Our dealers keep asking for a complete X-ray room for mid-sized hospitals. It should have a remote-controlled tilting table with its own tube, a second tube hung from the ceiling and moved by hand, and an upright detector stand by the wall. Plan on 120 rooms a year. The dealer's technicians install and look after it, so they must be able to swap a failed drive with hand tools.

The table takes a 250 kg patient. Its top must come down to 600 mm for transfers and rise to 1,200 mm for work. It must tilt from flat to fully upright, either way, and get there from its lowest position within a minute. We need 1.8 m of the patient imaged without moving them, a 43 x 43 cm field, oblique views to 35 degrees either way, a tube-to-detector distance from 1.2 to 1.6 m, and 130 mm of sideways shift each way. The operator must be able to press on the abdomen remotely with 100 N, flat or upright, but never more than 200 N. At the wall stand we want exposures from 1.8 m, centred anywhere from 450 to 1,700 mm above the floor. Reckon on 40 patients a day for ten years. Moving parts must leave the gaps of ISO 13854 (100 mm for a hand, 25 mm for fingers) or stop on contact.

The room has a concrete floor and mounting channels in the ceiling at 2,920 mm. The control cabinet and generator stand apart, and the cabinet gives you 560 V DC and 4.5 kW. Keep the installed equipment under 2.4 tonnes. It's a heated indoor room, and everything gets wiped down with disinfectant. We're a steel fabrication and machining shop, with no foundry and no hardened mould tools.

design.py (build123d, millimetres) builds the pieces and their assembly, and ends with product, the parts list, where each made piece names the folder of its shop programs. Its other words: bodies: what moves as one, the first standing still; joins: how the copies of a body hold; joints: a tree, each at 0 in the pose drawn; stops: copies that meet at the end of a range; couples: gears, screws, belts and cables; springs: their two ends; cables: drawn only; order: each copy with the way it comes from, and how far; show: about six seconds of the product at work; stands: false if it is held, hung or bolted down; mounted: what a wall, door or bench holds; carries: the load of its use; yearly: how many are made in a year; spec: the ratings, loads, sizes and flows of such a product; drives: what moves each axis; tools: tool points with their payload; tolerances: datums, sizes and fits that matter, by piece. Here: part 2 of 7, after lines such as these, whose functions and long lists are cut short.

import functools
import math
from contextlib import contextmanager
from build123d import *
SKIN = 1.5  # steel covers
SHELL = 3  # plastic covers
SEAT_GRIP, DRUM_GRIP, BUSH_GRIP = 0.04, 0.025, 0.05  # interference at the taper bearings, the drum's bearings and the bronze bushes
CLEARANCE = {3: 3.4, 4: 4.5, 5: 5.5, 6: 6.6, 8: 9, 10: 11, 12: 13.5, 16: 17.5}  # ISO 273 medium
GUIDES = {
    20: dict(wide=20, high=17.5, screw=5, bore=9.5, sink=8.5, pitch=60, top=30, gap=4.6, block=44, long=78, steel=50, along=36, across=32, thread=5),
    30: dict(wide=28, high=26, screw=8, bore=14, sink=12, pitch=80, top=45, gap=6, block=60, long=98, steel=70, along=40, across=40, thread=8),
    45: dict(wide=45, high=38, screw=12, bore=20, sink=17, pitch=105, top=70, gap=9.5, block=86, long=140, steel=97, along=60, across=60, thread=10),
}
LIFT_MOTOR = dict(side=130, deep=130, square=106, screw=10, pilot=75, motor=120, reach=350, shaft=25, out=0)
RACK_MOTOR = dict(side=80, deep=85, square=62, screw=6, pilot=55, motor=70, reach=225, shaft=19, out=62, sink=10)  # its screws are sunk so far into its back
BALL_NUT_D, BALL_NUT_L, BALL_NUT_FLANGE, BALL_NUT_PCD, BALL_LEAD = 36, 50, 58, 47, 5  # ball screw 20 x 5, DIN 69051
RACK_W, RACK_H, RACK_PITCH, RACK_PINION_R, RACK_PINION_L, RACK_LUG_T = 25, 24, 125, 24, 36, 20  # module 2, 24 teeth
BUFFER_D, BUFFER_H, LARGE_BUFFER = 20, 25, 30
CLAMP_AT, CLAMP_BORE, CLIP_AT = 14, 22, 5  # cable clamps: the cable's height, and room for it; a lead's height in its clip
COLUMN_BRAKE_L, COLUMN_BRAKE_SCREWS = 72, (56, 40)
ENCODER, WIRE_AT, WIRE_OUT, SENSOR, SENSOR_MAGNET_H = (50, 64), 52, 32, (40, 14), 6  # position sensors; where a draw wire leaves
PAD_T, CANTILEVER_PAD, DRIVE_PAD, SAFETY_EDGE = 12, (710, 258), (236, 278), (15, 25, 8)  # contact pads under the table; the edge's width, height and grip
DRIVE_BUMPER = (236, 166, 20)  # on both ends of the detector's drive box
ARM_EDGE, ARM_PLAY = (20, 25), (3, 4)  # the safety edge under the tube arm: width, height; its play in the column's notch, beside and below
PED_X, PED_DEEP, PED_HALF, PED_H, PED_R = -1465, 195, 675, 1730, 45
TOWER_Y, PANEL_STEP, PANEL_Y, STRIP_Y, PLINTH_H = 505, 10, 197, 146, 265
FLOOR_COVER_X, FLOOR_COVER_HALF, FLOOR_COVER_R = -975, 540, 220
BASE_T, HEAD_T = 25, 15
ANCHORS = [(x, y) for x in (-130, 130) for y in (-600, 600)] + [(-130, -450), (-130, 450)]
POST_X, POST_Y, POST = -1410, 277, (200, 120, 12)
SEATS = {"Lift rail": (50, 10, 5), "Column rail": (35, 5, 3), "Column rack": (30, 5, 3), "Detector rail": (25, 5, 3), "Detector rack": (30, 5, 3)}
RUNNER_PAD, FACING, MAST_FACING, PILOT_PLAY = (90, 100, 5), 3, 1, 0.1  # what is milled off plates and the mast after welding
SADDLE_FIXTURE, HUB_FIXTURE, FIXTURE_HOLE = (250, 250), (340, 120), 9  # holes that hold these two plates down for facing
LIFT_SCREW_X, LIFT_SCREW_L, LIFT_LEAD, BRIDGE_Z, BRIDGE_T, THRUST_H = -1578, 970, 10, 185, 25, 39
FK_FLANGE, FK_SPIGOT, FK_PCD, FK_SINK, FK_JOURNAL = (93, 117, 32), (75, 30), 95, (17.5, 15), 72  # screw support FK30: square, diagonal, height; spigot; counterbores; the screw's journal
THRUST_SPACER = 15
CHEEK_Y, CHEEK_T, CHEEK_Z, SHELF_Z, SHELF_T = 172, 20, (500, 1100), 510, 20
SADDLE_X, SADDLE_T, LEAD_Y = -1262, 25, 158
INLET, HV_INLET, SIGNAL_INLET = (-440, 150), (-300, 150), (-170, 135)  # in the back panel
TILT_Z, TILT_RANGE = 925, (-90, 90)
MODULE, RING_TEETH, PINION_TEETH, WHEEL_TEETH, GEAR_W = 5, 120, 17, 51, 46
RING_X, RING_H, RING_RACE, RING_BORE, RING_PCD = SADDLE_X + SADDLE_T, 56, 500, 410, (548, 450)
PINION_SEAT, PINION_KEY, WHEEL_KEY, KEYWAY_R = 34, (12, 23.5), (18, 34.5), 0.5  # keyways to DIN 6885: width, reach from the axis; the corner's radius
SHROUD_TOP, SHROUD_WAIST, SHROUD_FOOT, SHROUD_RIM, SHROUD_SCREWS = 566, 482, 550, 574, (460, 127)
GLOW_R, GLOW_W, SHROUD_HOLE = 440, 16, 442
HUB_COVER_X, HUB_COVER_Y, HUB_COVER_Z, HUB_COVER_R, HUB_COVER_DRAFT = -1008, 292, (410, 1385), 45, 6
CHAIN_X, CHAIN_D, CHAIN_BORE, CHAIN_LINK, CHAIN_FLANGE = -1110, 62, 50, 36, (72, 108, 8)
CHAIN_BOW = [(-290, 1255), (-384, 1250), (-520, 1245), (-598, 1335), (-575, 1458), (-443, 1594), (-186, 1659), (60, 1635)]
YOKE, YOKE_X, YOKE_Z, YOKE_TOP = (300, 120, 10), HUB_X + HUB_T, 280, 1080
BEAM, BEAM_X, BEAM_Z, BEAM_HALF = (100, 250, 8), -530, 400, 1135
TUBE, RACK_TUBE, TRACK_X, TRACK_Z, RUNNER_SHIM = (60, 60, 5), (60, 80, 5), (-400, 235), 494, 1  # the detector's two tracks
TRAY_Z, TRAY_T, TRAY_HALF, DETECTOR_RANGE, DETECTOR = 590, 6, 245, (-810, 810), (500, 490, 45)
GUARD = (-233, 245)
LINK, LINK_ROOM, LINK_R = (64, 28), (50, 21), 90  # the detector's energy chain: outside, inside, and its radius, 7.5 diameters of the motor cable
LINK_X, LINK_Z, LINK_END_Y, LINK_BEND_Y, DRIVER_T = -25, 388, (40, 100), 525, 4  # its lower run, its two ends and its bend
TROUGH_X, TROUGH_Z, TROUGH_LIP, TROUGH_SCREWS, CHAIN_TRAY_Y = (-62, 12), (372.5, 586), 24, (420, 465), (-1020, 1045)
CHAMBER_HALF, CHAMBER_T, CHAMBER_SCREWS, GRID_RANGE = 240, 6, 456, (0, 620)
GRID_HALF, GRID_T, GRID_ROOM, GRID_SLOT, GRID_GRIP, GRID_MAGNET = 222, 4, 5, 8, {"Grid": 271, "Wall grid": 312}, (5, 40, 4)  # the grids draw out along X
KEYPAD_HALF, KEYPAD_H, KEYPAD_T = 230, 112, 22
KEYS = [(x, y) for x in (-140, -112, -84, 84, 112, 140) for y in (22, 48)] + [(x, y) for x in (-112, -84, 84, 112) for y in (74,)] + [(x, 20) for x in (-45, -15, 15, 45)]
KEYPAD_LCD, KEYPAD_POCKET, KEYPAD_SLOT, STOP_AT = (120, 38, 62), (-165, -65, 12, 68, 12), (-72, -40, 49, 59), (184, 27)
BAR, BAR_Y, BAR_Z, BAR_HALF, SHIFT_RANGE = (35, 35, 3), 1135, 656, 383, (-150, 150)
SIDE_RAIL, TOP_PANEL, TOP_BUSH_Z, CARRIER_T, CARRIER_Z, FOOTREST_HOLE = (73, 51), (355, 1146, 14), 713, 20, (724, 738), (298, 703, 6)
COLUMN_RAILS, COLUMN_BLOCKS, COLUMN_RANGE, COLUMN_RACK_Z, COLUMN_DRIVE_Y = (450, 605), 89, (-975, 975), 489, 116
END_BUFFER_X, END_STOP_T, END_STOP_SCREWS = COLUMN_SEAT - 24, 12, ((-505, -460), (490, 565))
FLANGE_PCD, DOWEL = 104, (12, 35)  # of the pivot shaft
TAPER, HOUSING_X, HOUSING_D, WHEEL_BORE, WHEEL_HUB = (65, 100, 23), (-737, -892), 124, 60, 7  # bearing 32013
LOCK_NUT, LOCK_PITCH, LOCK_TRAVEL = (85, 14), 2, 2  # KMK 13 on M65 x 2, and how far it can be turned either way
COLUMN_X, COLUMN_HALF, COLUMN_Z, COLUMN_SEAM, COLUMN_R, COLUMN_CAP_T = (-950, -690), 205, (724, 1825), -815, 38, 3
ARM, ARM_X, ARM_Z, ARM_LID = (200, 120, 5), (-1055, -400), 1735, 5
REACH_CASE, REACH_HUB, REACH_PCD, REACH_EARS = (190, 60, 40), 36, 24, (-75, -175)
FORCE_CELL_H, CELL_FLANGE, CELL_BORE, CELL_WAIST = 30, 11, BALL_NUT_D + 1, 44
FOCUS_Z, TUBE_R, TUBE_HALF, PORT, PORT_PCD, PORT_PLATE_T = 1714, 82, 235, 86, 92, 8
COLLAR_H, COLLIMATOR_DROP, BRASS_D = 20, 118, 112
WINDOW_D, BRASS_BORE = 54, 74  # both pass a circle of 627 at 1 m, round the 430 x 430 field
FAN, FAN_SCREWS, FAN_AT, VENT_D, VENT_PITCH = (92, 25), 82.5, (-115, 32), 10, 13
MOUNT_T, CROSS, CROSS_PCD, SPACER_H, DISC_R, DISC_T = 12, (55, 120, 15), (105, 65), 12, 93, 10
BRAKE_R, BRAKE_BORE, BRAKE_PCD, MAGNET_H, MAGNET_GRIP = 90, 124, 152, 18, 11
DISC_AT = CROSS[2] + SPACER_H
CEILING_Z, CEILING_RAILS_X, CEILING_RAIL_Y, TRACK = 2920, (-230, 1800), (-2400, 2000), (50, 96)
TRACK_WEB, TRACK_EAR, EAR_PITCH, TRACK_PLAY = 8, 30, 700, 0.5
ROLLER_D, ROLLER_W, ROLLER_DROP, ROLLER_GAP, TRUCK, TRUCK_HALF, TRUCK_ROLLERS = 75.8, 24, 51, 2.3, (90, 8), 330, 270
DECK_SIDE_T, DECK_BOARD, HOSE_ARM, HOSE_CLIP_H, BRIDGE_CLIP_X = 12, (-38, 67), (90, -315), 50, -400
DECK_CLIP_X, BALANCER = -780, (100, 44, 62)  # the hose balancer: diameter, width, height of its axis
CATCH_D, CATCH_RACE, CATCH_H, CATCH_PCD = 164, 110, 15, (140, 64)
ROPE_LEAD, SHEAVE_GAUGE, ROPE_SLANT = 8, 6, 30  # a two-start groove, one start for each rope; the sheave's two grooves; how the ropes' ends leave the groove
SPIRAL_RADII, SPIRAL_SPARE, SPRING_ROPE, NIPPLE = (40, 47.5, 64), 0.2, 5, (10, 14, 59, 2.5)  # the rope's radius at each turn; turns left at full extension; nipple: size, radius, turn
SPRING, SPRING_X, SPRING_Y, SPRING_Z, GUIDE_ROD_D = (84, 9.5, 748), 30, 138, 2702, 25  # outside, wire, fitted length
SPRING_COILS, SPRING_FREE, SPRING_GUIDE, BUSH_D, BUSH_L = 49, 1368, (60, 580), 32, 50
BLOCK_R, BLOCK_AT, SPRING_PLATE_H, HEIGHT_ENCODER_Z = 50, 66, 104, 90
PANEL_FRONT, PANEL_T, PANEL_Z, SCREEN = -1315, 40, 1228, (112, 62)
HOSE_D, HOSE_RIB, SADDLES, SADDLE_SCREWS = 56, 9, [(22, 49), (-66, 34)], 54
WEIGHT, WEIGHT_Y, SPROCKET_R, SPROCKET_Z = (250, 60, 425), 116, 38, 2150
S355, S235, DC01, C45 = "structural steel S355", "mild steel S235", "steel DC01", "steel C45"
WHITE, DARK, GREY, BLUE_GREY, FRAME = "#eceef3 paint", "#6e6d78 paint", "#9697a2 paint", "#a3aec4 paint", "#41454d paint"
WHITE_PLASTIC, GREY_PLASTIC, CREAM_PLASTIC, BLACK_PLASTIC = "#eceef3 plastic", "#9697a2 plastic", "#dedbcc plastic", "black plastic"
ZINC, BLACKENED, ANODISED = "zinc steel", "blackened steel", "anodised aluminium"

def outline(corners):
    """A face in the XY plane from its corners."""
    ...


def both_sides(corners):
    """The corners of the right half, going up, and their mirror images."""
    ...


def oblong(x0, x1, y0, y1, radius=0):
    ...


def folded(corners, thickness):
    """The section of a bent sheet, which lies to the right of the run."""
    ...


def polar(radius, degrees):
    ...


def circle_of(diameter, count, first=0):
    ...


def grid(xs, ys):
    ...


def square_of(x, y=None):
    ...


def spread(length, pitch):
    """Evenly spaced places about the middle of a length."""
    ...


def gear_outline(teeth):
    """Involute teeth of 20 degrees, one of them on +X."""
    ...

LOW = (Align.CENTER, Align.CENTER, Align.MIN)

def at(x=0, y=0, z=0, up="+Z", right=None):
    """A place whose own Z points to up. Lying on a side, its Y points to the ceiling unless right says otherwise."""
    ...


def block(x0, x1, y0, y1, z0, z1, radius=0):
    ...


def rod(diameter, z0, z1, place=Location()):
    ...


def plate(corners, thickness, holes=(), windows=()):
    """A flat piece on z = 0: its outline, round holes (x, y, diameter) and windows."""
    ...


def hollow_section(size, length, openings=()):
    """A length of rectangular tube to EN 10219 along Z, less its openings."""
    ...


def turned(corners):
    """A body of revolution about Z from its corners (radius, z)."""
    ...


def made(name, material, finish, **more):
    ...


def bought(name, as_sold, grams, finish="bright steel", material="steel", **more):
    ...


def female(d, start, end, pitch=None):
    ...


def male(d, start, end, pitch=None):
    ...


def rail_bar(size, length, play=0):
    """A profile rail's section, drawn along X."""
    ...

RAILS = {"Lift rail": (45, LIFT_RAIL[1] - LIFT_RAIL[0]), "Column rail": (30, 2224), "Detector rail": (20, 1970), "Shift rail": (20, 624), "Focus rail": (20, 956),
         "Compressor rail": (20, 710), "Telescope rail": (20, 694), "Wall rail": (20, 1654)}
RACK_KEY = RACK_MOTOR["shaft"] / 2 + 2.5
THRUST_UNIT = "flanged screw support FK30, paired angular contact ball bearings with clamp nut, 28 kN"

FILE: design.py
@bought("Thrust unit", THRUST_UNIT, 2400, BLACKENED)
def make_thrust_unit():
    (square, diagonal, high), radius, deep = FK_FLANGE, FK_SPIGOT[0] / 2 - 0.02, FK_SPIGOT[1]
    with BuildPart() as unit:
        add(turned([(21.05, -deep), (radius - 0.5, -deep), (radius, 0.5 - deep), (radius, 0), (diagonal / 2, 0), (diagonal / 2, high), (21.05, high), (21.05, 10), (26.05, 10), (26.05, -10), (21.05, -10)]))
        Box(square, square, 2 * high, rotation=(0, 0, 45), mode=Mode.INTERSECT)
        with Locations(*[(x, y, high) for x, y in circle_of(FK_PCD, 4)]):
            CounterBoreHole(CLEARANCE[10] / 2, FK_SINK[0] / 2, FK_SINK[1])
    return unit.part


@bought("Thrust unit ring", THRUST_UNIT, 400, "ground steel", "bearing steel")
def make_thrust_unit_ring():
    return turned([(15, THRUST_H - FK_JOURNAL), (21, THRUST_H - FK_JOURNAL), (21, -9.95), (26, -9.95), (26, 9.95), (21, 9.95), (21, THRUST_H), (15, THRUST_H)])


RACK_SET = "rack and pinion set, module 2, pinion of 24 teeth with hub and keyway, hardened"
RACKS = {"Column rack": (2010, COLUMN_DRIVE_Y), "Detector rack": (1700, 0)}


def rack(length):
    """Along X, its back on y = 0, its side on z = 0."""
    with BuildPart() as bar:
        add(block(-length / 2, length / 2, 0, RACK_H - 0.2, 0, RACK_W))
        with Locations(*[(x, 12, RACK_W) for x in spread(length, RACK_PITCH)]):
            CounterBoreHole(CLEARANCE[5] / 2, 4.75, 6)
    return bar.part


@bought("Column rack", RACK_SET, 8800, BLACKENED)
def make_column_rack():
    return rack(RACKS["Column rack"][0])


@bought("Detector rack", RACK_SET, 7400, BLACKENED)
def make_detector_rack():
    return rack(RACKS["Detector rack"][0])


@bought("Rack pinion", RACK_SET, 360, BLACKENED)
def make_rack_pinion():
    with BuildPart() as pinion:
        Cylinder(RACK_PINION_R - 0.2, 24, align=LOW)
        Cylinder(RACK_KEY + 6, RACK_PINION_L, align=LOW)
        Hole(RACK_MOTOR["shaft"] / 2)
        add(block(0, RACK_KEY + 0.3, -3, 3, 0, RACK_PINION_L), mode=Mode.SUBTRACT)
    return pinion.part


SLEWING_RING = "sealed four-point ball slewing bearing 410 x 610 x 56, external teeth module 5 x 120, 60 kN m"


@bought("Slewing ring", SLEWING_RING, 28500, BLACKENED, "bearing steel")
def make_slewing_ring():
    race = RING_RACE / 2 + 0.05
    with BuildPart() as ring:
        extrude(gear_outline(RING_TEETH), GEAR_W)
        add(turned([(0, 0), (race, 0), (race, 20), (race + 8, 28), (race, 36), (race, GEAR_W), (0, GEAR_W)]), mode=Mode.SUBTRACT)
        with Locations(*[(x, y, GEAR_W) for x, y in circle_of(RING_PCD[0], 12, 15)]):
            CounterBoreHole(CLEARANCE[12] / 2, 10, 13)
    return ring.part


@bought("Slewing ring inner", SLEWING_RING, 23000, BLACKENED, "bearing steel")
def make_slewing_ring_inner():
    race = RING_RACE / 2
    return turned([(RING_BORE / 2, RING_H - GEAR_W), (race, RING_H - GEAR_W), (race, 20.03), (race + 7.97, 28), (race, 35.97), (race, RING_H), (RING_BORE / 2, RING_H)])


TAPER_BEARING = "taper roller bearing 32013, 65 x 100 x 23"


@bought("Taper cup", TAPER_BEARING, 220, "ground steel", "bearing steel")
def make_taper_cup():
    return turned([(42.05, 0), (TAPER[1] / 2, 0), (TAPER[1] / 2, 17.5), (46.55, 17.5)])


@bought("Taper cone", TAPER_BEARING, 400, "ground steel", "bearing steel")
def make_taper_cone():
    return turned([(TAPER[0] / 2, 0.5), (42.13, 0.5), (46.5, 17.5), (46.5, 20), (39, 20), (39, TAPER[2]), (TAPER[0] / 2, TAPER[2])])


def key_body():
    return block(-KEY_L / 2, KEY_L / 2, -WHEEL_KEY[0] / 2, WHEEL_KEY[0] / 2, 0, 11, WHEEL_KEY[0] / 2 - 0.01)


@bought("Wheel key", "parallel key DIN 6885 A 18 x 11 x 45", 64)
def make_wheel_key():
    return key_body()


@bought("Lock nut", "bearing lock nut KMK 13, M65 x 2, with locking insert", 240, BLACKENED, threads=[female(TAPER[0], (0, 0, 0), (0, 0, LOCK_NUT[1]), LOCK_PITCH)])
def make_lock_nut():
    """Its face bears on the cone alone."""
    (diameter, high), bore = LOCK_NUT, TAPER[0] / 2
    with BuildPart() as nut:
        add(turned([(bore, 0), (39, 0), (diameter / 2, 2), (diameter / 2, high), (bore, high)]))
        with PolarLocations(diameter / 2, 4):
            Box(6, 7, high, align=LOW, mode=Mode.SUBTRACT)  # for a hook spanner
    return nut.part


@bought("Runner shim", "laminated shim 50 x 44 for a runner block 20, leaves of 0.05, peeled to about 1 mm", 16)
def make_runner_shim():
    guide = GUIDES[20]
    holes = [(x, y, CLEARANCE[guide["thread"]]) for x, y in square_of(guide["along"], guide["across"])]
    return plate(oblong(-guide["steel"] / 2, guide["steel"] / 2, -guide["block"] / 2, guide["block"] / 2, 2), RUNNER_SHIM, holes)


CROSS_BEARING = "bolted crossed roller bearing 55 x 120 x 15, static 29.5 kN"


@bought("Cross bearing", CROSS_BEARING, 631, "ground steel", "bearing steel")
def make_cross_bearing():
    with BuildPart() as ring:
        add(turned([(42.55, 0), (CROSS[1] / 2, 0), (CROSS[1] / 2, CROSS[2] - 0.5), (42.55, CROSS[2] - 0.5), (42.55, 10.5), (45.55, 7.5), (42.55, 4.5)]))
        with Locations(*[(x, y, CROSS[2] - 0.5) for x, y in circle_of(CROSS_PCD[0], 8, 22.5)]):
            CounterBoreHole(CLEARANCE[5] / 2, 4.75, 5.5)
    return ring.part


@bought("Cross bearing inner", CROSS_BEARING, 369, "ground steel", "bearing steel")
def make_cross_bearing_inner():
    return turned([(CROSS[0] / 2, 0.5), (42.5, 0.5), (42.5, 4.52), (45.48, 7.5), (42.5, 10.48), (42.5, CROSS[2]), (CROSS[0] / 2, CROSS[2])])


@bought("Drum bearing", "BEARING 6004", 45, "ground steel", "bearing steel")  # bought with C3 play, since its turning outer ring sits in a P7 seat
def make_drum_bearing():
    return turned([(13.55, 0), (21, 0), (21, 12), (13.55, 12)])


@bought("Drum bearing inner", "BEARING 6004", 24, "ground steel", "bearing steel")
def make_drum_bearing_inner():
    return turned([(10, 0), (13.5, 0), (13.5, 12), (10, 12)])


def studded(corners, d, stud):
    """A round unit that stands on z = 0, with a threaded stud under it."""
    return turned([(0, -stud), (d / 2 - 0.4, -stud), (d / 2, 0.4 - stud), (d / 2, 0), *corners])


def stud_thread(d, stud):
    return [male(d, (0, 0, 0), (0, 0, -stud))]


RING_BRAKE = "permanent-magnet holding brake with sprung armature, 180 x 124 x 27, 130 N m, released by 24 V 18 W"


@bought("Ring brake", RING_BRAKE, 1600, ZINC)
def make_ring_brake():
    with BuildPart() as magnet:
        Cylinder(BRAKE_R, MAGNET_H, align=LOW)
        Hole(BRAKE_BORE / 2)
        with Locations(*[(x, y, MAGNET_H) for x, y in circle_of(BRAKE_PCD, 3, 60)]):
            CounterBoreHole(CLEARANCE[6] / 2, 5.5, MAGNET_H - MAGNET_GRIP)
    return magnet.part


@bought("Ring brake armature", RING_BRAKE, 800, BLACKENED)
def make_ring_brake_armature():
    with BuildPart() as armature:
        add(rod(2 * BRAKE_R, MAGNET_H + 0.02, DISC_AT))  # closed; its leaf spring draws it back 0.3, and shims set that gap
        Hole(BRAKE_BORE / 2)
        with Locations(*circle_of(BRAKE_PCD, 3, 60)):
            Hole(5.5)  # for the magnet's screws
    return armature.part


@bought("Track brake", "spring-applied rail brake 24 V 10 W, 40 x 44, 400 N, with friction pad and stud M8", 340, ZINC, threads=stud_thread(8, 23))
def make_track_brake():
    length = TRACK[0] - TRACK_WEB + ROLLER_GAP
    return studded([(20, 0), (20, length - 8), (14, length - 8), (14, length), (0, length)], 8, 23)


@bought("Wall brake", "spring-applied clamping brake for profile rail 20, 500 N, released by 24 V 10 W", 420, ZINC)
def make_wall_brake():
    guide = GUIDES[20]
    with BuildPart() as clamp:
        add(block(-30, 30, -guide["block"] / 2, guide["block"] / 2, guide["gap"], guide["top"], 2))
        add(rail_bar(20, 62), mode=Mode.SUBTRACT)
    return clamp.part


@bought("Column brake", "spring-applied wedge brake for profile rail 30, 2500 N, released by 24 V 24 W", 950, ZINC)
def make_column_brake():
    guide = GUIDES[30]
    with BuildPart() as clamp:
        add(block(-COLUMN_BRAKE_L / 2, COLUMN_BRAKE_L / 2, -guide["block"] / 2, guide["block"] / 2, guide["gap"], guide["top"], 2))
        add(rail_bar(30, COLUMN_BRAKE_L + 2, 0.05), mode=Mode.SUBTRACT)
    return clamp.part


FALL_CATCH = "centrifugal safety catch for winding drums, 164 x 17, pawls lock within 10 degrees above 40 rpm, damped, holds 300 N m"


@bought("Fall catch", FALL_CATCH, 1250, ZINC)
def make_fall_catch():
    return plate(Face(Wire.make_circle(CATCH_D / 2)), CATCH_H, [(0, 0, CATCH_RACE + 1)])


@bought("Fall catch rotor", FALL_CATCH, 800, BLACKENED)
def make_fall_catch_rotor():
    with BuildPart() as rotor:
        add(plate(Face(Wire.make_circle(CATCH_RACE / 2)), CATCH_H, [(0, 0, 50)]))
        with Locations(*[(x, y, CATCH_H) for x, y in circle_of(CATCH_PCD[1], 6)]):
            CounterSinkHole(CLEARANCE[5] / 2, 5.6, counter_sink_angle=90)
    return rotor.part


@bought("Buffer", "stop post 20 x 25, steel in a polyurethane sleeve, stud M5", 30, "black rubber", "rubber", threads=stud_thread(5, 7))
def make_buffer():
    return studded([(BUFFER_D / 2, 0), (BUFFER_D / 2, BUFFER_H - 2), (BUFFER_D / 2 - 2, BUFFER_H), (0, BUFFER_H)], 5, 7)


@bought("Large buffer", "stop post 30 x 30, steel in a polyurethane sleeve, stud M12", 95, "black rubber", "rubber", threads=stud_thread(12, 25))
def make_large_buffer():
    radius = LARGE_BUFFER / 2
    return studded([(radius, 0), (radius, LARGE_BUFFER - 2), (radius - 2, LARGE_BUFFER), (0, LARGE_BUFFER)], 12, 25)


@bought("End buffer", "stop buffer 30 x 30, polyurethane, 12 kN, stud M10", 45, "black rubber", "rubber", threads=stud_thread(10, END_STOP_T))
def make_end_buffer():
    radius = LARGE_BUFFER / 2
    return studded([(radius, 0), (radius, LARGE_BUFFER - 1), (radius - 1, LARGE_BUFFER), (0, LARGE_BUFFER)], 10, END_STOP_T)


def contact_pad(long, wide, thick=PAD_T):
    with BuildPart() as pad:
        add(block(-long / 2, long / 2, -wide / 2, wide / 2, 0, thick, 8))
        chamfer(pad.edges().group_by(Axis.Z)[-1], 5)
    return pad.part


CONTACT_PAD = "pressure-sensitive safety bumper {} x {} x 12, 24 V four-wire, trips at 30 N, 6 of overtravel, self-adhesive"


@bought("Cantilever pad", CONTACT_PAD.format(*CANTILEVER_PAD), 900, GREY_PLASTIC, "rubber")
def make_cantilever_pad():
    return contact_pad(*CANTILEVER_PAD)


@bought("Drive pad", CONTACT_PAD.format(*DRIVE_PAD), 550, GREY_PLASTIC, "rubber")
def make_drive_pad():
    return contact_pad(*DRIVE_PAD)


@bought("Drive bumper", "pressure-sensitive safety bumper {} x {} x {}, 24 V four-wire, trips at 30 N, 15 of overtravel, self-adhesive".format(*DRIVE_BUMPER), 260, WHITE_PLASTIC, "rubber")
def make_drive_bumper():
    return contact_pad(*DRIVE_BUMPER)


@bought("Safety edge", "pressure-sensitive safety edge 15 x 25, 24 V four-wire, trips at 20 N, 10 of overtravel, cut to 193", 60, GREY_PLASTIC, "rubber")
def make_safety_edge():
    wide, high, grip = SAFETY_EDGE
    with BuildPart() as edge:
        extrude(outline(both_sides([(wide / 2, 0, 7), (wide / 2, high + grip, 2), (1.55, high + grip), (1.55, high)])), GUARD[0] - BEAM_X - BEAM[0] - 4)
    return edge.part


@bought("Arm edge", "pressure-sensitive safety edge 20 x 25, closed frame 260 x 200 with sensitive corners, 24 V four-wire, trips at 20 N, 15 of overtravel", 330, WHITE_PLASTIC, "rubber")
def make_arm_edge():
    """Leads the tube arm into the column's notch: whatever lies across the notch's rim meets it 25 before it meets steel."""
    (back, front), half, (wide, high) = COLUMN_X, ARM[0] / 2, ARM_EDGE
    return plate(oblong(back, front, -half, half, 2), high, windows=[oblong(back + wide, front - wide, wide - half, half - wide, 2)])


@bought("Wire encoder", "absolute draw-wire encoder 4 m, 24 V, CAN in and out, stud M8", 320, ANODISED, "aluminium", threads=stud_thread(8, 8))
def make_wire_encoder():
    """Its wire leaves along +X."""
    half, high = ENCODER[0] / 2, ENCODER[1]
    with BuildPart() as encoder:
        add(block(-half, half, -half, half, 0, high, 5))
        add(studded([(0, 0)], 8, 8))
        add(rod(10, 0, WIRE_OUT, at(z=WIRE_AT, up="+X")))
    return encoder.part


@bought("Tilt sensor", "inclinometer 360 degrees, 40 x 14, 24 V, CAN, stud M5", 45, BLACK_PLASTIC, "PA6", threads=stud_thread(5, 5))
def make_tilt_sensor():
    return studded([(SENSOR[0] / 2, 0), (SENSOR[0] / 2, SENSOR[1], 2), (0, SENSOR[1])], 5, 5)


@bought("Swivel sensor", "contactless absolute angle sensor 40 x 14, 24 V, CAN, self-adhesive", 35, BLACK_PLASTIC, "PA6")
def make_swivel_sensor():
    return turned([(0, 0), (SENSOR[0] / 2, 0), (SENSOR[0] / 2, SENSOR[1], 2), (0, SENSOR[1])])


@bought("Sensor magnet", "position magnet 22 x 6, stud M5", 12, ZINC, threads=stud_thread(5, 7))
def make_sensor_magnet():
    return studded([(11, 0), (11, SENSOR_MAGNET_H), (0, SENSOR_MAGNET_H)], 5, 7)


@bought("Hose balancer", "spring balancer 3 to 5 kg, 2 m of rope with hose saddle, stud M8", 750, GREY_PLASTIC, "aluminium", threads=stud_thread(8, 8))
def make_hose_balancer():
    diameter, wide, high = BALANCER
    with BuildPart() as balancer:
        with Locations(at(z=high, up="+Y")):
            Cylinder(diameter / 2, wide)
        fillet(balancer.edges().filter_by(GeomType.CIRCLE), 8)
        add(studded([(10, 0), (10, high), (0, high)], 8, 8))
    return balancer.part


@bought("Fan", "axial fan 92 x 92 x 25, 24 V 4 W, 90 m3/h", 110, BLACK_PLASTIC, "PBT-GF30")
def make_fan():
    half, deep = FAN[0] / 2, FAN[1]
    with BuildPart() as fan:
        add(plate(oblong(-half, half, -half, half, 4), deep, [(0, 0, FAN[0] - 4)]))
        add(rod(34, 3, deep))
        with Locations((0, 0, deep - 3)), PolarLocations(0, 2, 45, 180):
            Box(FAN[0], 5, 3, align=LOW)
    return fan.part


@bought("Track roller", "track roller 76 x 24, polyamide tyre on a sealed ball bearing, 3 kN, stud M12", 330, "#d8d2b8 plastic", threads=stud_thread(12, 29))
def make_track_roller():
    radius = ROLLER_D / 2
    return studded([(11, 0), (11, 12), (radius - 1, 12), (radius, 13), (radius, 11 + ROLLER_W), (radius - 1, 12 + ROLLER_W), (0, 12 + ROLLER_W)], 12, 29)


@bought("Sheave", "rope sheave 70 with two grooves for rope 3, on a sealed ball bearing, stud M10", 240, ZINC, threads=stud_thread(10, 12))
def make_sheave():
    grooves = [corner for z in (10 - SHEAVE_GAUGE / 2, 10 + SHEAVE_GAUGE / 2) for corner in ((35, z - 2.6), (27, z, 1.6), (35, z + 2.6))]
    return studded([(9, 0), (9, 2), (35, 2), *grooves, (35, 18), (0, 18)], 10, 12)


BLOCK_SCREWS = square_of(64, 52)


@bought("Sheave block", "upright rope block, sheave 112 for rope 5 on a sealed ball bearing, 10 kN", 1300, ZINC)
def make_sheave_block():
    floor = BLOCK_R - SPRING_ROPE / 2 - 0.2
    with BuildPart() as pulley:
        add(plate(oblong(-44, 44, -36, 36, 6), 8, [(x, y, CLEARANCE[8]) for x, y in BLOCK_SCREWS]))
        add([block(-18, 18, y, y + 5, 0, BLOCK_AT + 18) for y in (-14, 9)])
        side = [(20, 9), (20, 8), (BLOCK_R + 6, 8), (BLOCK_R + 6, 6), (floor, 3)]
        add(at(z=BLOCK_AT, up="+Y") * turned([(0, 9), *side, *[(r, -z) for r, z in reversed(side)], (0, -9)]))
    return pulley.part


@bought("Rope tensioner", "swaged stud terminal M10 x 160 for wire rope 5", 115, "stainless steel", "stainless steel", threads=[male(10, (0, 0, 0), (0, 0, 160))])
def make_rope_tensioner():
    return turned([(0, -40), (3.5, -40), (4.5, -36), (4.5, 0), (5, 0), (5, 159.4), (4.4, 160), (0, 160)])


@bought("Rope terminal", "swaged stud terminal M8 for wire rope 2 to 3", 18, "stainless steel", "stainless steel", threads=stud_thread(8, 10))
def make_rope_terminal():
    return studded([(6, 0), (6, 6), (3.5, 8), (3.5, 36), (2.5, 40), (0, 40)], 8, 10)


@bought("Rope nipple", "swaged barrel nipple 10 x 14 for wire rope 5", 8, "stainless steel", "stainless steel")
def make_rope_nipple():
    return turned([(0, 0), (NIPPLE[0] / 2 - 0.1, 0), (NIPPLE[0] / 2 - 0.1, NIPPLE[1]), (0, NIPPLE[1])])


@bought("Rope clamp", "screw clamp for wire rope 3, stud M6", 22, ZINC, threads=stud_thread(6, 12))
def make_rope_clamp():
    return studded([(8, 0), (8, 10), (5, 10), (5, 16), (0, 16)], 6, 12)


@bought("Chain anchor", "anchor bolt M8 with clevis for roller chain 06B", 25, ZINC, threads=stud_thread(8, 12))
def make_chain_anchor():
    return studded([(7, 0), (7, 22), (5, 26), (0, 26)], 8, 12)


@bought("Hose clip", "conduit clip 56 with stud M8", 70, BLACK_PLASTIC, "PA6", threads=stud_thread(8, 8))
def make_hose_clip():
    with BuildPart() as clip:
        add(studded([(9, 0), (9, HOSE_CLIP_H - HOSE_D / 2), (0, HOSE_CLIP_H - HOSE_D / 2)], 8, 8))
        with Locations(at(z=HOSE_CLIP_H, up="+X")):
            Cylinder(HOSE_D / 2 + 6, 16)
            Hole(HOSE_D / 2 + 2)
    return clip.part


@bought("Cable saddle", "cable saddle 12 with two threaded inserts M4", 12, CREAM_PLASTIC, "PA6")
def make_cable_saddle():
    half = SADDLE_SCREWS / 2 + 8
    with BuildPart() as saddle:
        extrude(Plane.XZ * outline(both_sides([(half, 0), (half, 12, 2), (16, 12, 4), (10, 22, 6)])), 8, both=True)
        extrude(Plane.XZ * oblong(-7, 7, -7, 19, 6.9), 8, both=True, mode=Mode.SUBTRACT)
    return saddle.part


def cable_clamp(wide):
    """The cables run along X."""
    with BuildPart() as clamp:
        add(studded([(6, 0), (6, 2.5), (0, 2.5)], 5, 7))
        with BuildSketch(at(z=CLAMP_AT, up="+X")):
            RectangleRounded(wide + 3, CLAMP_BORE + 3, CLAMP_BORE / 2 + 1.4)
            RectangleRounded(wide, CLAMP_BORE, CLAMP_BORE / 2 - 0.1, mode=Mode.SUBTRACT)
        extrude(amount=6, both=True)
    return clamp.part


@bought("Cable clamp", "cable clamp with tie for cables to 22, stud M5", 6, BLACK_PLASTIC, "PA6", threads=stud_thread(5, 7))
def make_cable_clamp():
    return cable_clamp(CLAMP_BORE)


@bought("Wide cable clamp", "cable clamp with tie for a bundle of 56 x 22, stud M5", 9, BLACK_PLASTIC, "PA6", threads=stud_thread(5, 7))
def make_wide_cable_clamp():
    return cable_clamp(56)


@bought("Lead clip", "self-adhesive clip for a lead of 3", 1, WHITE_PLASTIC, "PA6")
def make_lead_clip():
    """The lead runs along X."""
    with BuildPart() as clip:
        add(block(-6, 6, -6, 6, 0, 1.5, 1))
        add(block(-3, 3, -3, 3, 0, CLIP_AT + 3))
        add(rod(3.2, -3, 3, at(z=CLIP_AT, up="+X")), mode=Mode.SUBTRACT)
    return clip.part


@bought("Earth stud", "earthing stud M6 with toothed washer, ring lugs and nut", 16, "brass", "brass", threads=stud_thread(6, 8))
def make_earth_stud():
    return studded([(6, 0), (6, 10), (3, 10), (3, 14), (0, 14)], 6, 8)


@bought("Rope pulley", "rope pulley 26 on a sealed ball bearing, stud M5", 25, ZINC, threads=stud_thread(5, 7))
def make_rope_pulley():
    return studded([(5, 0), (5, 8), (13, 8), (13, 9.5), (10, 11), (10, 13), (13, 14.5), (13, 16), (0, 16)], 5, 7)


@bought("Idler sprocket", "idler sprocket 06B, 25 teeth, on a sealed ball bearing, stud M10", 260, BLACKENED, threads=stud_thread(10, 10))
def make_idler_sprocket():
    with BuildPart() as sprocket:
        add(studded([(12, 0), (12, 11.5), (SPROCKET_R + 2.5, 11.5), (SPROCKET_R + 2.5, 16.5), (12, 16.5), (12, 20), (0, 20)], 10, 10))
        with PolarLocations(SPROCKET_R, 25):
            Hole(3.2)
    return sprocket.part


@bought("Dowel", "ISO2338 12x35", 31)
def make_dowel():
    return turned([(0, 0), (DOWEL[0] / 2 - 1, 0), (DOWEL[0] / 2, 1), (DOWEL[0] / 2, DOWEL[1] - 1), (DOWEL[0] / 2 - 1, DOWEL[1]), (0, DOWEL[1])])


@bought("Crosshead bush", "sintered bronze bush 25 x 32 x 50", 110, "bronze", "sintered bronze")
def make_crosshead_bush():
    bore, outer = GUIDE_ROD_D / 2 + 0.05, (BUSH_D + BUSH_GRIP) / 2
    return turned([(bore, 0), (outer - 0.5, 0), (outer, 0.5), (outer, BUSH_L - 0.5), (outer - 0.5, BUSH_L), (bore, BUSH_L)])


@bought("Bar plug", "ribbed tube plug 35 x 35", 8, BLACK_PLASTIC, "LDPE")
def make_bar_plug():
    inside = BAR[0] / 2 - BAR[2]
    with BuildPart() as plug:
        add(block(-BAR[0] / 2, BAR[0] / 2, -BAR[0] / 2, BAR[0] / 2, 0, 4, 6))
        add(block(-inside, inside, -inside, inside, -14, 0, BAR[2]))
    return plug.part


@bought("Rod cap", "soft push-on cap, bore 9.5, for rod 10", 3, "black rubber", "rubber")
def make_rod_cap():
    return turned([(4.75, -14), (7, -14), (7, 0), (4, 4), (0, 4), (0, 0), (4.75, 0)])


@bought("Force cell", "two-flange through-bore load cell 58 x 37 x 30, four blind M5 in each flange, 500 N push and pull, moment compensated, with amplifier 24 V", 260, "stainless steel", "stainless steel")
def make_force_cell():
    """One flange is screwed to the nut and the other to the lug. No screw crosses the gauged waist, and the nut's body runs clear of cell and lug."""
    bore, waist, rim, upper = CELL_BORE / 2, CELL_WAIST / 2, BALL_NUT_FLANGE / 2, FORCE_CELL_H - CELL_FLANGE
    return turned([(bore, 0), (rim, 0), (rim, CELL_FLANGE), (waist, CELL_FLANGE), (waist, upper), (rim, upper), (rim, FORCE_CELL_H), (bore, FORCE_CELL_H)])


@bought("Glow ring", "side-bending LED strip 16 x 3, blue, 24 V 14 W, self-adhesive, cut to 2815", 160, "#58a6ff plastic", "silicone")
def make_glow_ring():
    return turned([(GLOW_R, 0), (GLOW_R + GLOW_W, 0), (GLOW_R + GLOW_W, SHELL), (GLOW_R, SHELL)])


@bought("Console light", "flat LED light bar 200 x 24 x 3, blue, 24 V 2 W, self-adhesive", 25, "#3a48d8 plastic", "acrylic")
def make_console_light():
    return plate(oblong(-100, 100, -12, 12, 3), SHELL)


@bought("X-ray tube", "X-ray tube in oil-filled lead-lined housing, 150 kV, rotating anode 102 mm, foci 0.6 and 1.2, with thermal switch", 31000, WHITE, "aluminium")
def make_x_ray_tube():
    """Its focus is the origin; the port looks down, the two cable sockets to +Y."""
    end = [(TUBE_R, TUBE_HALF - 38), (TUBE_R - 4, TUBE_HALF - 34), (TUBE_R - 4, TUBE_HALF - 18), (TUBE_R - 18, TUBE_HALF), (TUBE_R - 28, TUBE_HALF), (TUBE_R - 28, TUBE_HALF - 3), (0, TUBE_HALF - 3)]
    with BuildPart() as housing:
        add(Rot(0, 90, 0) * turned([(r, -z) for r, z in reversed(end)] + end))
        add([Rot(0, turn, 0) * rod(8, TUBE_HALF - 18, TUBE_HALF - 3, Pos(*spot)) for turn in (-90, 90) for spot in circle_of(2 * TUBE_R - 20, 4, 45)])  # the end caps' screws
        add(rod(BRASS_D, -PORT, -40))
        add(rod(WINDOW_D, -PORT, 6 - PORT), mode=Mode.SUBTRACT)  # window
        add(block(-45, 45, -25, 45, 40, TUBE_R + 2, 6))  # pad for a cable bracket
        for x in (-150, 150):
            socket = at(x, 0, 0, (0, *polar(1, 30)), "+X")
            add([rod(76, 0, 112, socket), rod(56, 112, 132, socket)])
    return housing.part

def collimator(wide, deep, high, radius):
    """A collimator's case under its collar, which stands on z = 0; its front is -Y."""
    with BuildPart() as case:
        add(block(-wide / 2, wide / 2, -deep / 2, deep / 2, -high, 0))
        fillet(case.edges(), radius)
        add(block(-wide / 2 - 1, wide / 2 + 1, 18 - deep / 2, 19.5 - deep / 2, -high - 1, 1), mode=Mode.SUBTRACT)  # seam of the front cover
        add(block(1.5 - wide / 2, wide / 2 - 1.5, 17 - deep / 2, 21 - deep / 2, 1.5 - high, -1.5))
        add(turned([(BRASS_D / 2 + 0.1, 0), (BRASS_D / 2 + 9, 0), (BRASS_D / 2 + 9, COLLAR_H), (BRASS_D / 2 + 0.1, COLLAR_H)]))
        add([block(x - 7, x + 7, -90, 90, -high - 9, 1 - high) for x in (-82, 82)])  # accessory rails
        add([rod(7, -2, 1, at(s * wide / 2, y, -radius - 6, up)) for s, up in ((1, "+X"), (-1, "-X")) for y in (28 - deep / 2, deep / 2 - 20)], mode=Mode.SUBTRACT)  # the cover's sunk screws
        add(block(-62, 62, -62, 62, -high, 2 - high), mode=Mode.SUBTRACT)  # light window
    return case.part


@bought("Table collimator", "automatic X-ray collimator 24 V, six shutter pairs, LED field lamp, filters and display", 12000, WHITE, "aluminium")
def make_table_collimator():
    with BuildPart() as unit:
        add(collimator(250, 243, 186, 7))
        add(block(-72, 72, -122.5, -119.5, -122, -42), mode=Mode.SUBTRACT)
        for x in (-62, 62):
            add(at(x, -121.5, -150, "-Y") * turned([(0, 0), (19, 0), (17, 20), (14, 22), (0, 22)]))
    return unit.part


@bought("Collimator display", "automatic X-ray collimator 24 V, six shutter pairs, LED field lamp, filters and display", 90, "#7f8cc4 plastic", "glass")
def make_collimator_display():
    return plate(oblong(-71.9, 71.9, -39.9, 39.9), 1.5)


@bought("Ceiling collimator", "manual X-ray collimator 24 V, six shutter pairs, LED field lamp, two knobs", 9000, WHITE, "aluminium")
def make_ceiling_collimator():
    with BuildPart() as unit:
        add(collimator(214, 250, 182, 12))
        for x in (-54, 54):
            knob = at(x, -125, -108, "-Y")
            add(knob * turned([(0, 0), (25, 0), (25, 2), (20, 2), (18, 24), (15, 26), (0, 26)]))
            add([knob * Rot(0, 0, a) * block(27, 33, -0.6, 0.6, -0.6, 1) for a in range(-30, 211, 30)], mode=Mode.SUBTRACT)  # field size ticks
            add([rod(5, -1, 1, knob * Pos(0, y)) for y in (-39, 39)], mode=Mode.SUBTRACT)  # sunk screws
        add(at(13, -125, -146, "-Y") * block(-8, 8, -8, 8, 0, 1.5, 3))  # the field lamp's key
        add(block(-108, -100, -126, -100, -88, -68), mode=Mode.SUBTRACT)  # the tape measure's recess
        add(block(-104, -99, -119, -106, -84, -72))  # and its tab
        add(rod(5, -2, 1, at(14, -123, -5, (0, -2, 1), "+X")))  # ready lamp
    return unit.part


@bought("Detector", "flat panel X-ray detector 430 x 430, caesium iodide on amorphous silicon, 24 V 24 W, Gigabit Ethernet", 14000, "#2c2e33 paint", "aluminium")
def make_detector():
    return plate(oblong(-DETECTOR[0] / 2, DETECTOR[0] / 2, -DETECTOR[1] / 2, DETECTOR[1] / 2, 12), DETECTOR[2])


@bought("Exposure chamber", "three-field ionisation chamber 480 x 480 x 6 with amplifier", 1100, "#b9bcc4 paint", "aluminium")
def make_exposure_chamber():
    return plate(oblong(-CHAMBER_HALF, CHAMBER_HALF, -CHAMBER_HALF, CHAMBER_HALF, 8), CHAMBER_T, [(x, y, CLEARANCE[4]) for x, y in square_of(CHAMBER_SCREWS)])


def scatter_grid(name):
    """Its grip is at +X."""
    grip = GRID_GRIP[name]
    return plate([(-GRID_HALF, -GRID_HALF, 6), (CHAMBER_HALF, -GRID_HALF, 6), (grip, -50, 10), (grip, 50, 10), (CHAMBER_HALF, GRID_HALF, 6), (-GRID_HALF, GRID_HALF, 6)], GRID_T)


@bought("Grid", "slide-in anti-scatter grid 12:1, 80 lines/cm, focused at 1150, carbon cover, steel edge and grip", 1500, BLACK_PLASTIC, "carbon fibre")
def make_grid():
    return scatter_grid("Grid")


@bought("Wall grid", "slide-in anti-scatter grid 12:1, 80 lines/cm, focused at 1800, carbon cover, steel edge and grip", 1550, GREY_PLASTIC, "carbon fibre")
def make_wall_grid():
    return scatter_grid("Wall grid")


@bought("Grid magnet", "neodymium block magnet 40 x 5 x 4, 15 N", 6, ZINC)
def make_grid_magnet():
    return plate(oblong(-GRID_MAGNET[0], 0, -GRID_MAGNET[1] / 2, GRID_MAGNET[1] / 2), GRID_MAGNET[2])


EJECTOR_X = (-125, -10)  # behind the detector
EJECTOR_SCREWS = grid((EJECTOR_X[0] + 10, EJECTOR_X[1] - 10), (-23, 23))


@bought("Grid ejector", "miniature screw actuator 24 V 12 W on a foot, 100 N over its whole stroke of 50, with end switches", 380, ANODISED, "aluminium")
def make_grid_ejector():
    """Magnets and friction hold the grid with 33 N. With the detector at the table's middle, it pushes the grip 40 out of the console."""
    axis = GRID_Z - TRAY_Z - TRAY_T
    with BuildPart() as actuator:
        add(plate(oblong(*EJECTOR_X, -30, 30, 3), 3, [(x, y, CLEARANCE[4]) for x, y in EJECTOR_SCREWS]))
        add(block(*EJECTOR_X, -14, 14, 0, axis + 13, 2))
        add(rod(GRID_T - 0.5, EJECTOR_X[1], DETECTOR[0] / 2 - GRID_HALF - 1, at(z=axis, up="+X")))
    return actuator.part


@bought("Top panel", "carbon fibre and foam sandwich sheet 14 mm, laminate faced, 0.7 mm Al, cut to 2292 x 710", 9150, "#e4e6f4 plastic", "carbon fibre")
def make_top_panel():
    return plate(oblong(-TOP_PANEL[0], TOP_PANEL[0], -TOP_PANEL[1], TOP_PANEL[1]), TOP_PANEL[2])


REACH_ACTUATOR = "flat electric rotary actuator 24 V 10 W, slip clutch 4 N m, 180 degrees, output flange on paired bearings for 80 N m of tilt, with end switches"


@bought("Reach actuator", REACH_ACTUATOR, 750, ANODISED, "aluminium")
def make_reach_actuator():
    """About its output, which looks down."""
    (long, wide, high), nose = REACH_CASE, REACH_HUB / 2 + 2
    with BuildPart() as case:
        extrude(outline([(nose, -nose, nose - 1), (nose, nose, nose - 1), (-30, nose), (-60, wide / 2), (-long, wide / 2, 3), (-long, -wide / 2, 3), (-60, -wide / 2), (-30, -nose)]), high)
        add([block(x - 10, x + 10, -50, 50, high - 8, high, 3) for x in REACH_EARS])
        with Locations(*[(x, y, high) for x, y in grid(REACH_EARS, (-40, 40))]):
            Hole(CLEARANCE[5] / 2)
        add(rod(REACH_HUB + 0.1, 0, high - 4), mode=Mode.SUBTRACT)
    return case.part


@bought("Reach actuator hub", REACH_ACTUATOR, 200)
def make_reach_actuator_hub():
    radius = REACH_HUB / 2
    return turned([(0, -2), (radius - 0.5, -2), (radius, -1.5), (radius, REACH_CASE[2] - 4), (0, REACH_CASE[2] - 4)])


DIN_UNITS = {"Fuse": (36, 85, 70), "Power supply": (110, 125, 150), "Contactor": (45, 85, 105), "Safety relay": (26, 100, 115), "Distributor": (76, 120, 45),
             "Branch fuses": (72, 70, 70), "Safety junction": (60, 90, 32)}


def din_unit(name):
    """An electrical unit on a flat foot with two screw holes."""
    wide, high, deep = DIN_UNITS[name]
    with BuildPart() as unit:
        add(block(-wide / 2, wide / 2, -high / 2, high / 2, 0, deep - 12, 2))
        add(block(-wide / 2, wide / 2, 18 - high / 2, high / 2 - 18, 0, deep, 2))  # the terminals lie on its two steps
        add(block(-12, 12, -high / 2 - 16, high / 2 + 16, 0, 3, 3))
        with Locations((0, -high / 2 - 8, 3), (0, high / 2 + 8, 3)):
            Hole(CLEARANCE[4] / 2)
    return unit.part


@bought("Power supply", "enclosed power supply 560 V DC to 24 V 960 W, 40 A, with fuse", 2500, ZINC)
def make_power_supply():
    return din_unit("Power supply")


@bought("Fuse", "two-pole fuse holder with cartridges 10 x 38, 32 A gR, 700 V DC", 160, GREY_PLASTIC, "PA6")
def make_fuse():
    return din_unit("Fuse")


@bought("Contactor", "safety contactor 4 pole 40 A, 600 V DC, coil 24 V, with mirror contacts", 550, GREY_PLASTIC, "PA6")
def make_contactor():
    return din_unit("Contactor")


@bought("Safety relay", "two-channel safety relay 24 V for a stop button and four circuits of contact pads and edges, detects cross shorts and welded contactors, 4 contacts 6 A", 220, "yellow plastic", "PA6")
def make_safety_relay():
    return din_unit("Safety relay")


@bought("Distributor", "nine-way distributor for hybrid motor cable, 600 V 32 A, 24 V 32 A and bus, keyed plugs, fused outputs", 620, GREY_PLASTIC, "PA6")
def make_distributor():
    return din_unit("Distributor")


@bought("Branch fuses", "three-way fuse block 24 V with cartridges 1 A, 2 A and 32 A", 150, GREY_PLASTIC, "PA6")
def make_branch_fuses():
    return din_unit("Branch fuses")


@bought("Safety junction", "passive junction box, four keyed M12 sockets to one 20-core cable, 24 V 2 A", 130, "yellow plastic", "PA6")
def make_safety_junction():
    return din_unit("Safety junction")


def panel_socket():
    with BuildPart() as socket:
        add(block(-24, 24, -55, 55, 0, 8, 4))
        add(block(-19, 19, -38, 38, -18, 28, 4))
        add(block(-16, 16, -35, 35, 14, 28, 2), mode=Mode.SUBTRACT)
    return socket.part


@bought("Inlet", "keyed industrial panel socket, hybrid insert 600 V 40 A with 24 V, earth and bus contacts", 380, "grey paint", "aluminium")
def make_inlet():
    return panel_socket()


@bought("Signal inlet", "keyed industrial panel socket, screened modules for Gigabit Ethernet and 12 signals of 24 V", 340, "grey paint", "aluminium")
def make_signal_inlet():
    return panel_socket()


@bought("Cord grip", "split cable entry frame with clamping insert and strain relief, for three cables to 18", 140, BLACK_PLASTIC, "PA6")
def make_cord_grip():
    return plate(oblong(-42, 42, -42, 42, 8), 22, windows=[oblong(-9.2, 23.2, -8.1, 8.1, 8), oblong(-19.1, 0, -5.1, 5.1, 5)])


@bought("Stop button", "emergency stop button 16 mm, 30 mm head, twist release, 2 NC, 24 V 3 A", 28, "#c0281e plastic", "PA6", threads=[male(16, (0, 0, 0), (0, 0, -20), 1)])
def make_stop_button():
    return turned([(0, -30), (7, -30), (7, -20), (8, -20), (8, 0), (10, 0), (10, 5), (6, 5), (6, 13), (15, 13), (15, 21), (11, 26), (0, 27)])


@bought("Stop nut", "slotted ring nut M16 x 1", 3, BLACK_PLASTIC, "PA6", threads=[female(16, (0, 0, 0), (0, 0, 6), 1)])
def make_stop_nut():
    return turned([(8, 0), (11, 0), (11, 6), (8, 6)])


@bought("Key foil", "self-adhesive membrane keypad, 20 embossed keys, 24 V 50 mA, with tail", 30, "#8d8fa3 plastic", "PET")
def make_key_foil():
    with BuildPart() as foil:
        with BuildSketch():
            Ellipse(KEYPAD_HALF - 14, KEYPAD_H - 8)
            with Locations((0, 7)):
                Rectangle(328, KEYPAD_H, align=(Align.CENTER, Align.MIN), mode=Mode.INTERSECT)
            with Locations((0, KEYPAD_LCD[2])):
                Rectangle(KEYPAD_LCD[0] + 1, KEYPAD_LCD[1] + 1, mode=Mode.SUBTRACT)
        extrude(amount=0.8)
        add([block(x - 10, x + 10, y - 9, y + 9, 0.8, 2, 3) for x, y in KEYS])
    return foil.part


@bought("Keypad display", "backlit graphic LCD module 5 V, 120 x 38", 55, "#6f9cf5 plastic", "glass")
def make_keypad_display():
    return plate(oblong(-KEYPAD_LCD[0] / 2, KEYPAD_LCD[0] / 2, -KEYPAD_LCD[1] / 2, KEYPAD_LCD[1] / 2, 4), 6)


@bought("Touch screen", "colour touch screen module 5 inch, 5 V, serial", 110, "#3f78f0 plastic", "glass")
def make_touch_screen():
    return plate(oblong(-SCREEN[0] / 2, SCREEN[0] / 2, -SCREEN[1] / 2, SCREEN[1] / 2, 3), 5)


@bought("Panel button", "stainless push button M12 x 0.75, 1 NO, 24 V 1 A", 12, "chrome", "stainless steel", threads=[male(12, (0, 0, 0), (0, 0, -16), 0.75)])
def make_panel_button():
    return studded([(9, 0), (9, 2), (6.5, 2.5), (6, 4.5), (0, 5.5)], 12, 16)


@bought("Button nut", "slotted ring nut M12 x 0.75", 2, "chrome", "stainless steel", threads=[female(12, (0, 0, 0), (0, 0, 3), 0.75)])
def make_button_nut():
    return turned([(6, 0), (8, 0), (8, 3), (6, 3)])


INSERT = (6.4, 9.5)


@bought("Insert", "knurled heat-set insert M5 x 9.5", 1, "brass", "brass", threads=[female(5, (0, 0, 0), (0, 0, INSERT[1]))], tapped_as_sold=True)
def make_insert():
    return turned([(2.5, 0), (INSERT[0] / 2, 0), (INSERT[0] / 2, INSERT[1]), (2.5, INSERT[1])])


HOSE_TOP, HOSE_ARCS = (-66, 229), ((92, 5, 90), (163, 90, 170))  # about the ceiling tube's focus: its crest; radius, from and to
HOSE_HOLDER = Pos(-45, 225) * Rot(0, 0, 74)


@bought("Hose loop", "corrugated cable conduit 56, with holder", 260, "#b9bac4 plastic", "PA6")
def make_hose_loop():
    stations = []
    for radius, start, end in HOSE_ARCS:
        count = 2 * round(math.radians(end - start) * radius / HOSE_RIB / 1.6)
        stations += [(radius, polar(1, start + (end - start) * k / count)) for k in range(count)]
    rings = [Wire.make_circle(HOSE_D / 2 - 3 * (k % 2), Plane((HOSE_TOP[0] + r * c, HOSE_TOP[1] + r * (s - 1), 0), (0, 0, 1), (-s, c, 0))) for k, (r, (c, s)) in enumerate(stations)]
    with BuildPart() as hose:
        add(Solid.make_loft(rings, ruled=True))
        add(HOSE_HOLDER * block(-33, 33, -16, 16, -31, 31, 3))
    return hose.part


LINK_FLOOR, LINK_END_L, LINK_SCREWS = (LINK[1] - LINK_ROOM[1]) / 2, LINK_END_Y[1] - LINK_END_Y[0], (-15, 15)


def chain_end(reach):
    """An end bracket of the energy chain, open at the top; the cables run along Y, and its +X side ends at reach."""
    with BuildPart() as end:
        extrude(Plane.XZ * oblong(-LINK[0] / 2, reach, 0, LINK[1], 3.5), LINK_END_L / 2, both=True)
        add(block(-LINK_ROOM[0] / 2, LINK_ROOM[0] / 2, -LINK_END_L, LINK_END_L, LINK_FLOOR, LINK[1]), mode=Mode.SUBTRACT)
    return end.part


@bought("Energy chain", "energy chain 50 x 21 inside, radius 90, 1130 long, with separators; fixed end with tie comb and two threaded inserts M4", 50, BLACK_PLASTIC, "PA6-GF30")
def make_energy_chain():
    return chain_end(TROUGH_X[1] - SKIN - LINK_X)


@bought("Chain bracket", "moving end bracket with tie comb for energy chain 50 x 21", 40, BLACK_PLASTIC, "PA6-GF30")
def make_chain_bracket():
    with BuildPart() as bracket:
        add(chain_end(LINK[0] / 2))
        with Locations(*[(x, 0, LINK_FLOOR) for x in LINK_SCREWS]):
            CounterSinkHole(CLEARANCE[4] / 2, 4.48, counter_sink_angle=90)
    return bracket.part


CHAIN_SCREWS = square_of(48, 84)


def chain_seat():
    """Where the chain's end flange lies on the hub cover's drafted side."""
    deep = HUB_COVER_X - YOKE_X + 20 - HUB_COVER_R
    slope = HUB_COVER_DRAFT / deep
    half = HUB_COVER_Y - HUB_COVER_R + 1 - slope * (CHAIN_X - YOKE_X + 20) + HUB_COVER_R * math.hypot(1, slope)
    return at(CHAIN_X, -half, CHAIN_BOW[0][1], (slope, -1, 0), (1, slope, 0))


@bought("Chain bow", "closed cable chain 62 of ball-jointed links, with end flange and stiffening rods", 900, WHITE_PLASTIC, "PA6")
def make_chain_bow():
    """The chain's first length, which stands over the hub cover."""
    path = Edge.make_spline([(CHAIN_X, y, z) for y, z in [(CHAIN_BOW[0][0] - 4, CHAIN_BOW[0][1]), *CHAIN_BOW[1:]]])
    links, (wide, high, thick) = round(path.length / CHAIN_LINK), CHAIN_FLANGE
    ring = lambda link, diameter: Wire.make_circle(diameter / 2, Plane(path @ (link / links), (1, 0, 0), path % (link / links)))
    skin = [ring(link + part, CHAIN_D - less) for link in range(links) for part, less in ((0, 8), (0.2, 0), (0.9, 0))] + [ring(links, CHAIN_D - 8)]
    way = [Pos(0, 12, 0) * ring(0, CHAIN_BORE), *[ring(link + 0.5, CHAIN_BORE) for link in range(links)], Pos(path % 1) * ring(links, CHAIN_BORE)]
    with BuildPart() as bow:
        add(Solid.make_loft(skin, ruled=True))
        add(chain_seat() * block(-wide / 2, wide / 2, -high / 2, high / 2, 0, thick, 10))
        add(Solid.make_loft(way, ruled=True), mode=Mode.SUBTRACT)
    return bow.part


# ---------------------------------------------------------------- pedestal and lift

def pedestal_plan():
    """What the covers lie on, about the pedestal's middle."""
    deep, half, step_y = PED_DEEP - SKIN, PED_HALF - SKIN, TOWER_Y + 40
    side = [(deep - PANEL_STEP, step_y), (deep, step_y), (deep, half, PED_R - SKIN)]
    return outline(both_sides([(c[0], -c[1], *c[2:]) for c in reversed(side)] + side))


TOWER = [(PED_DEEP - SKIN, TOWER_Y), (PED_DEEP - SKIN, PED_HALF - SKIN, PED_R - SKIN), (SKIN - PED_DEEP, PED_HALF - SKIN, PED_R - SKIN), (SKIN - PED_DEEP, TOWER_Y)]
PANEL_X = PED_DEEP - SKIN - PANEL_STEP


@made("Base plate", S355, FRAME)
def make_base_plate():
    return plate(pedestal_plan(), BASE_T, [(x, y, 22) for x, y in ANCHORS])  # for M16 floor anchors


@made("Head plate", S235, DARK)
def make_head_plate():
    return plate(pedestal_plan(), HEAD_T)


@made("Post", S355, FRAME)
def make_post():
    return hollow_section(POST, PED_H - HEAD_T - BASE_T, [rod(14, POST[1] / 2 - 20, POST[1] / 2 + 1, at(z=60, up="+Y"))])  # vent


def seat_bar(name, carried, length):
    """Along Z, on y = 0; what it carries lies about x = 0, against the shoulder."""
    (wide, high, shoulder), edge = SEATS[name], carried / 2
    with BuildPart() as bar:
        extrude(outline([(edge, 0), (edge, high), (-edge, high), (-edge, high + shoulder), (edge - wide, high + shoulder), (edge - wide, 0)]), length / 2, both=True)
    return bar.part


@made("Lift rail seat", S355, FRAME)
def make_lift_rail_seat():
    return seat_bar("Lift rail", GUIDES[45]["wide"], RAILS["Lift rail"][1])


@made("Column rail seat", S355, GREY)
def make_column_rail_seat():
    return seat_bar("Column rail", GUIDES[30]["wide"], RAILS["Column rail"][1])


@made("Column rack seat", S355, GREY)
def make_column_rack_seat():
    return seat_bar("Column rack", RACK_H, RACKS["Column rack"][0])


@made("Detector rail seat", S355, FRAME)
def make_detector_rail_seat():
    """Both, and the rack's seat, are milled on the finished weldment from one datum, so that their shoulders run parallel."""
    return seat_bar("Detector rail", GUIDES[20]["wide"], RAILS["Detector rail"][1])


@made("Detector rack seat", S355, FRAME)
def make_detector_rack_seat():
    return seat_bar("Detector rack", RACK_H, RACKS["Detector rack"][0])


@made("Runner pad", S355, FRAME)
def make_runner_pad():
    """The four are milled after welding, to the gauge measured between the pedestal's rails."""
    wide, high, thick = RUNNER_PAD
    return plate(oblong(-wide / 2, wide / 2, -high / 2, high / 2, 5), thick)


@made("Screw bridge", S355, FRAME)
def make_screw_bridge():
    back = POST_X - POST[0] / 2 - LIFT_SCREW_X
    return plate([(-66, -200, 20), (back, -POST_Y - POST[1] + 20), (back, POST_Y + POST[1] - 20), (-66, 200, 20)], BRIDGE_T, [(0, 0, LIFT_MOTOR["pilot"] + 1)])  # the screw is centred on its nut


@made("Thrust spacer", S355, ZINC)
def make_thrust_spacer():
    """Lifts the screw support, so that its spigot ends 7 above the gearmotor's pilot, and its clamp nut 4."""
    bore, radius = FK_SPIGOT[0] / 2 + 0.05, FK_FLANGE[1] / 2
    return turned([(bore, 0), (radius, 0), (radius, THRUST_SPACER), (bore + 1, THRUST_SPACER), (bore, THRUST_SPACER - 1)])


@made("Bridge web", S355, FRAME)
def make_bridge_web():
    """Takes the lift screw's thrust down to the base."""
    return plate(oblong(-120, 120, BASE_T, BRIDGE_Z + BRIDGE_T), 20)


@made("Tower cover", DC01, DARK)
def make_tower_cover():
    with BuildPart() as cover:
        extrude(folded(TOWER, SKIN), PED_H - 2)
    return cover.part


@made("Front panel", DC01, DARK)
def make_front_panel():
    half = (TOWER_Y + 35 - PANEL_Y) / 2
    return plate(oblong(-half, half, 2, PED_H, 2), SKIN)


@made("Centre panel", DC01, WHITE)
def make_centre_panel():
    return plate(oblong(-STRIP_Y, STRIP_Y, 2, PED_H, 2), SKIN)


@made("Plinth panel", DC01, WHITE)
def make_plinth_panel():
    return plate(oblong(10 - PANEL_Y, PANEL_Y - 10, 2, PLINTH_H, 2), SKIN)


FLOOR_COVER = [(FLOOR_COVER_X, 0), (PED_X + PANEL_X + 2 * SKIN, 0, 3.5), (PED_X + PANEL_X + 2 * SKIN, BASE_T)]


@made("Floor cover", DC01, WHITE)
def make_floor_cover():
    """Lies on the floor before the pedestal; its lip is screwed on with the plinth panel."""
    (back, _, bend), half = FLOOR_COVER[1], FLOOR_COVER_HALF
    plan = both_sides([(PANEL_Y - 10, back), (PANEL_Y - 10, back + bend + 1), (half, back + bend + 1), (half, FLOOR_COVER_X, FLOOR_COVER_R)])
    with BuildPart() as cover:
        extrude(folded(FLOOR_COVER, SKIN), half, both=True)
        extrude(at(up="+Y", right="+Z") * outline(plan), BASE_T, mode=Mode.INTERSECT)
    return cover.part


@made("Back panel", DC01, DARK)
def make_back_panel():
    vents = [oblong(x - 60, x + 60, z - 4, z + 4, 3.9) for x, z in grid((420,), (*range(500, 601, 20), *range(1500, 1601, 20)))]
    inlets = [oblong(-y - 20, 20 - y, z - 39, z + 39, 3) for y, z in (INLET, SIGNAL_INLET)]
    return plate(oblong(-TOWER_Y - 35, TOWER_Y + 35, 2, PED_H, 2), SKIN, [(-HV_INLET[0], HV_INLET[1], 60)], [*inlets, *vents])


def round_pilot(diameter, low):
    """What is faced off a plate to leave a pilot standing."""
    return Solid.extrude(Pos(0, 0, low) * Face(Wire.make_circle(2 * diameter), [Wire.make_circle(diameter / 2)]), (0, 0, FACING))


@made("Saddle plate", S355, FRAME)
def make_saddle_plate():
    """The lift carriage's face, about the tilt axis. It is faced after welding, round a pilot for the slewing ring."""
    wing, low = SHROUD_SCREWS[0] + 18, CHEEK_Z[0] - TILT_Z
    side = [(CHEEK_Y + CHEEK_T + 20, low, 10), (270, -SHROUD_SCREWS[1] - 20, 40), (wing, -SHROUD_SCREWS[1] - 20, 10), (wing, SHROUD_SCREWS[1] + 20, 10), (290, SHROUD_SCREWS[1] + 20, 20), (180, 300, 150)]
    wings = [oblong(s * 320, s * 430, -95, 95, 20) for s in (-1, 1)]
    with BuildPart() as saddle:
        add(plate(both_sides(side), SADDLE_T + FACING, [(0, 0, 200), *[(x, y, FIXTURE_HOLE) for x, y in square_of(*SADDLE_FIXTURE)]], wings + [oblong(-168, 168, -40, 40, 18)]))
        add(round_pilot(RING_RACE, SADDLE_T), mode=Mode.SUBTRACT)
    return saddle.part


@made("Lift cheek", S355, FRAME)
def make_lift_cheek():
    """About the lift rail."""
    front, back = SADDLE_X - POST_X, LIFT_SCREW_X - POST_X - 62
    return plate([(back, CHEEK_Z[0]), (front, CHEEK_Z[0]), (front, CHEEK_Z[1]), (-60, CHEEK_Z[1], 10), (-60, 820, 60), (back, 600, 20)], CHEEK_T)


@made("Nut shelf", S355, FRAME)
def make_nut_shelf():
    return plate([(-62, -CHEEK_Y), (110, -CHEEK_Y), (110, CHEEK_Y), (-62, CHEEK_Y), (-62, 32), (32, 32, 31.99), (32, -32, 31.99), (-62, -32)], SHELF_T)
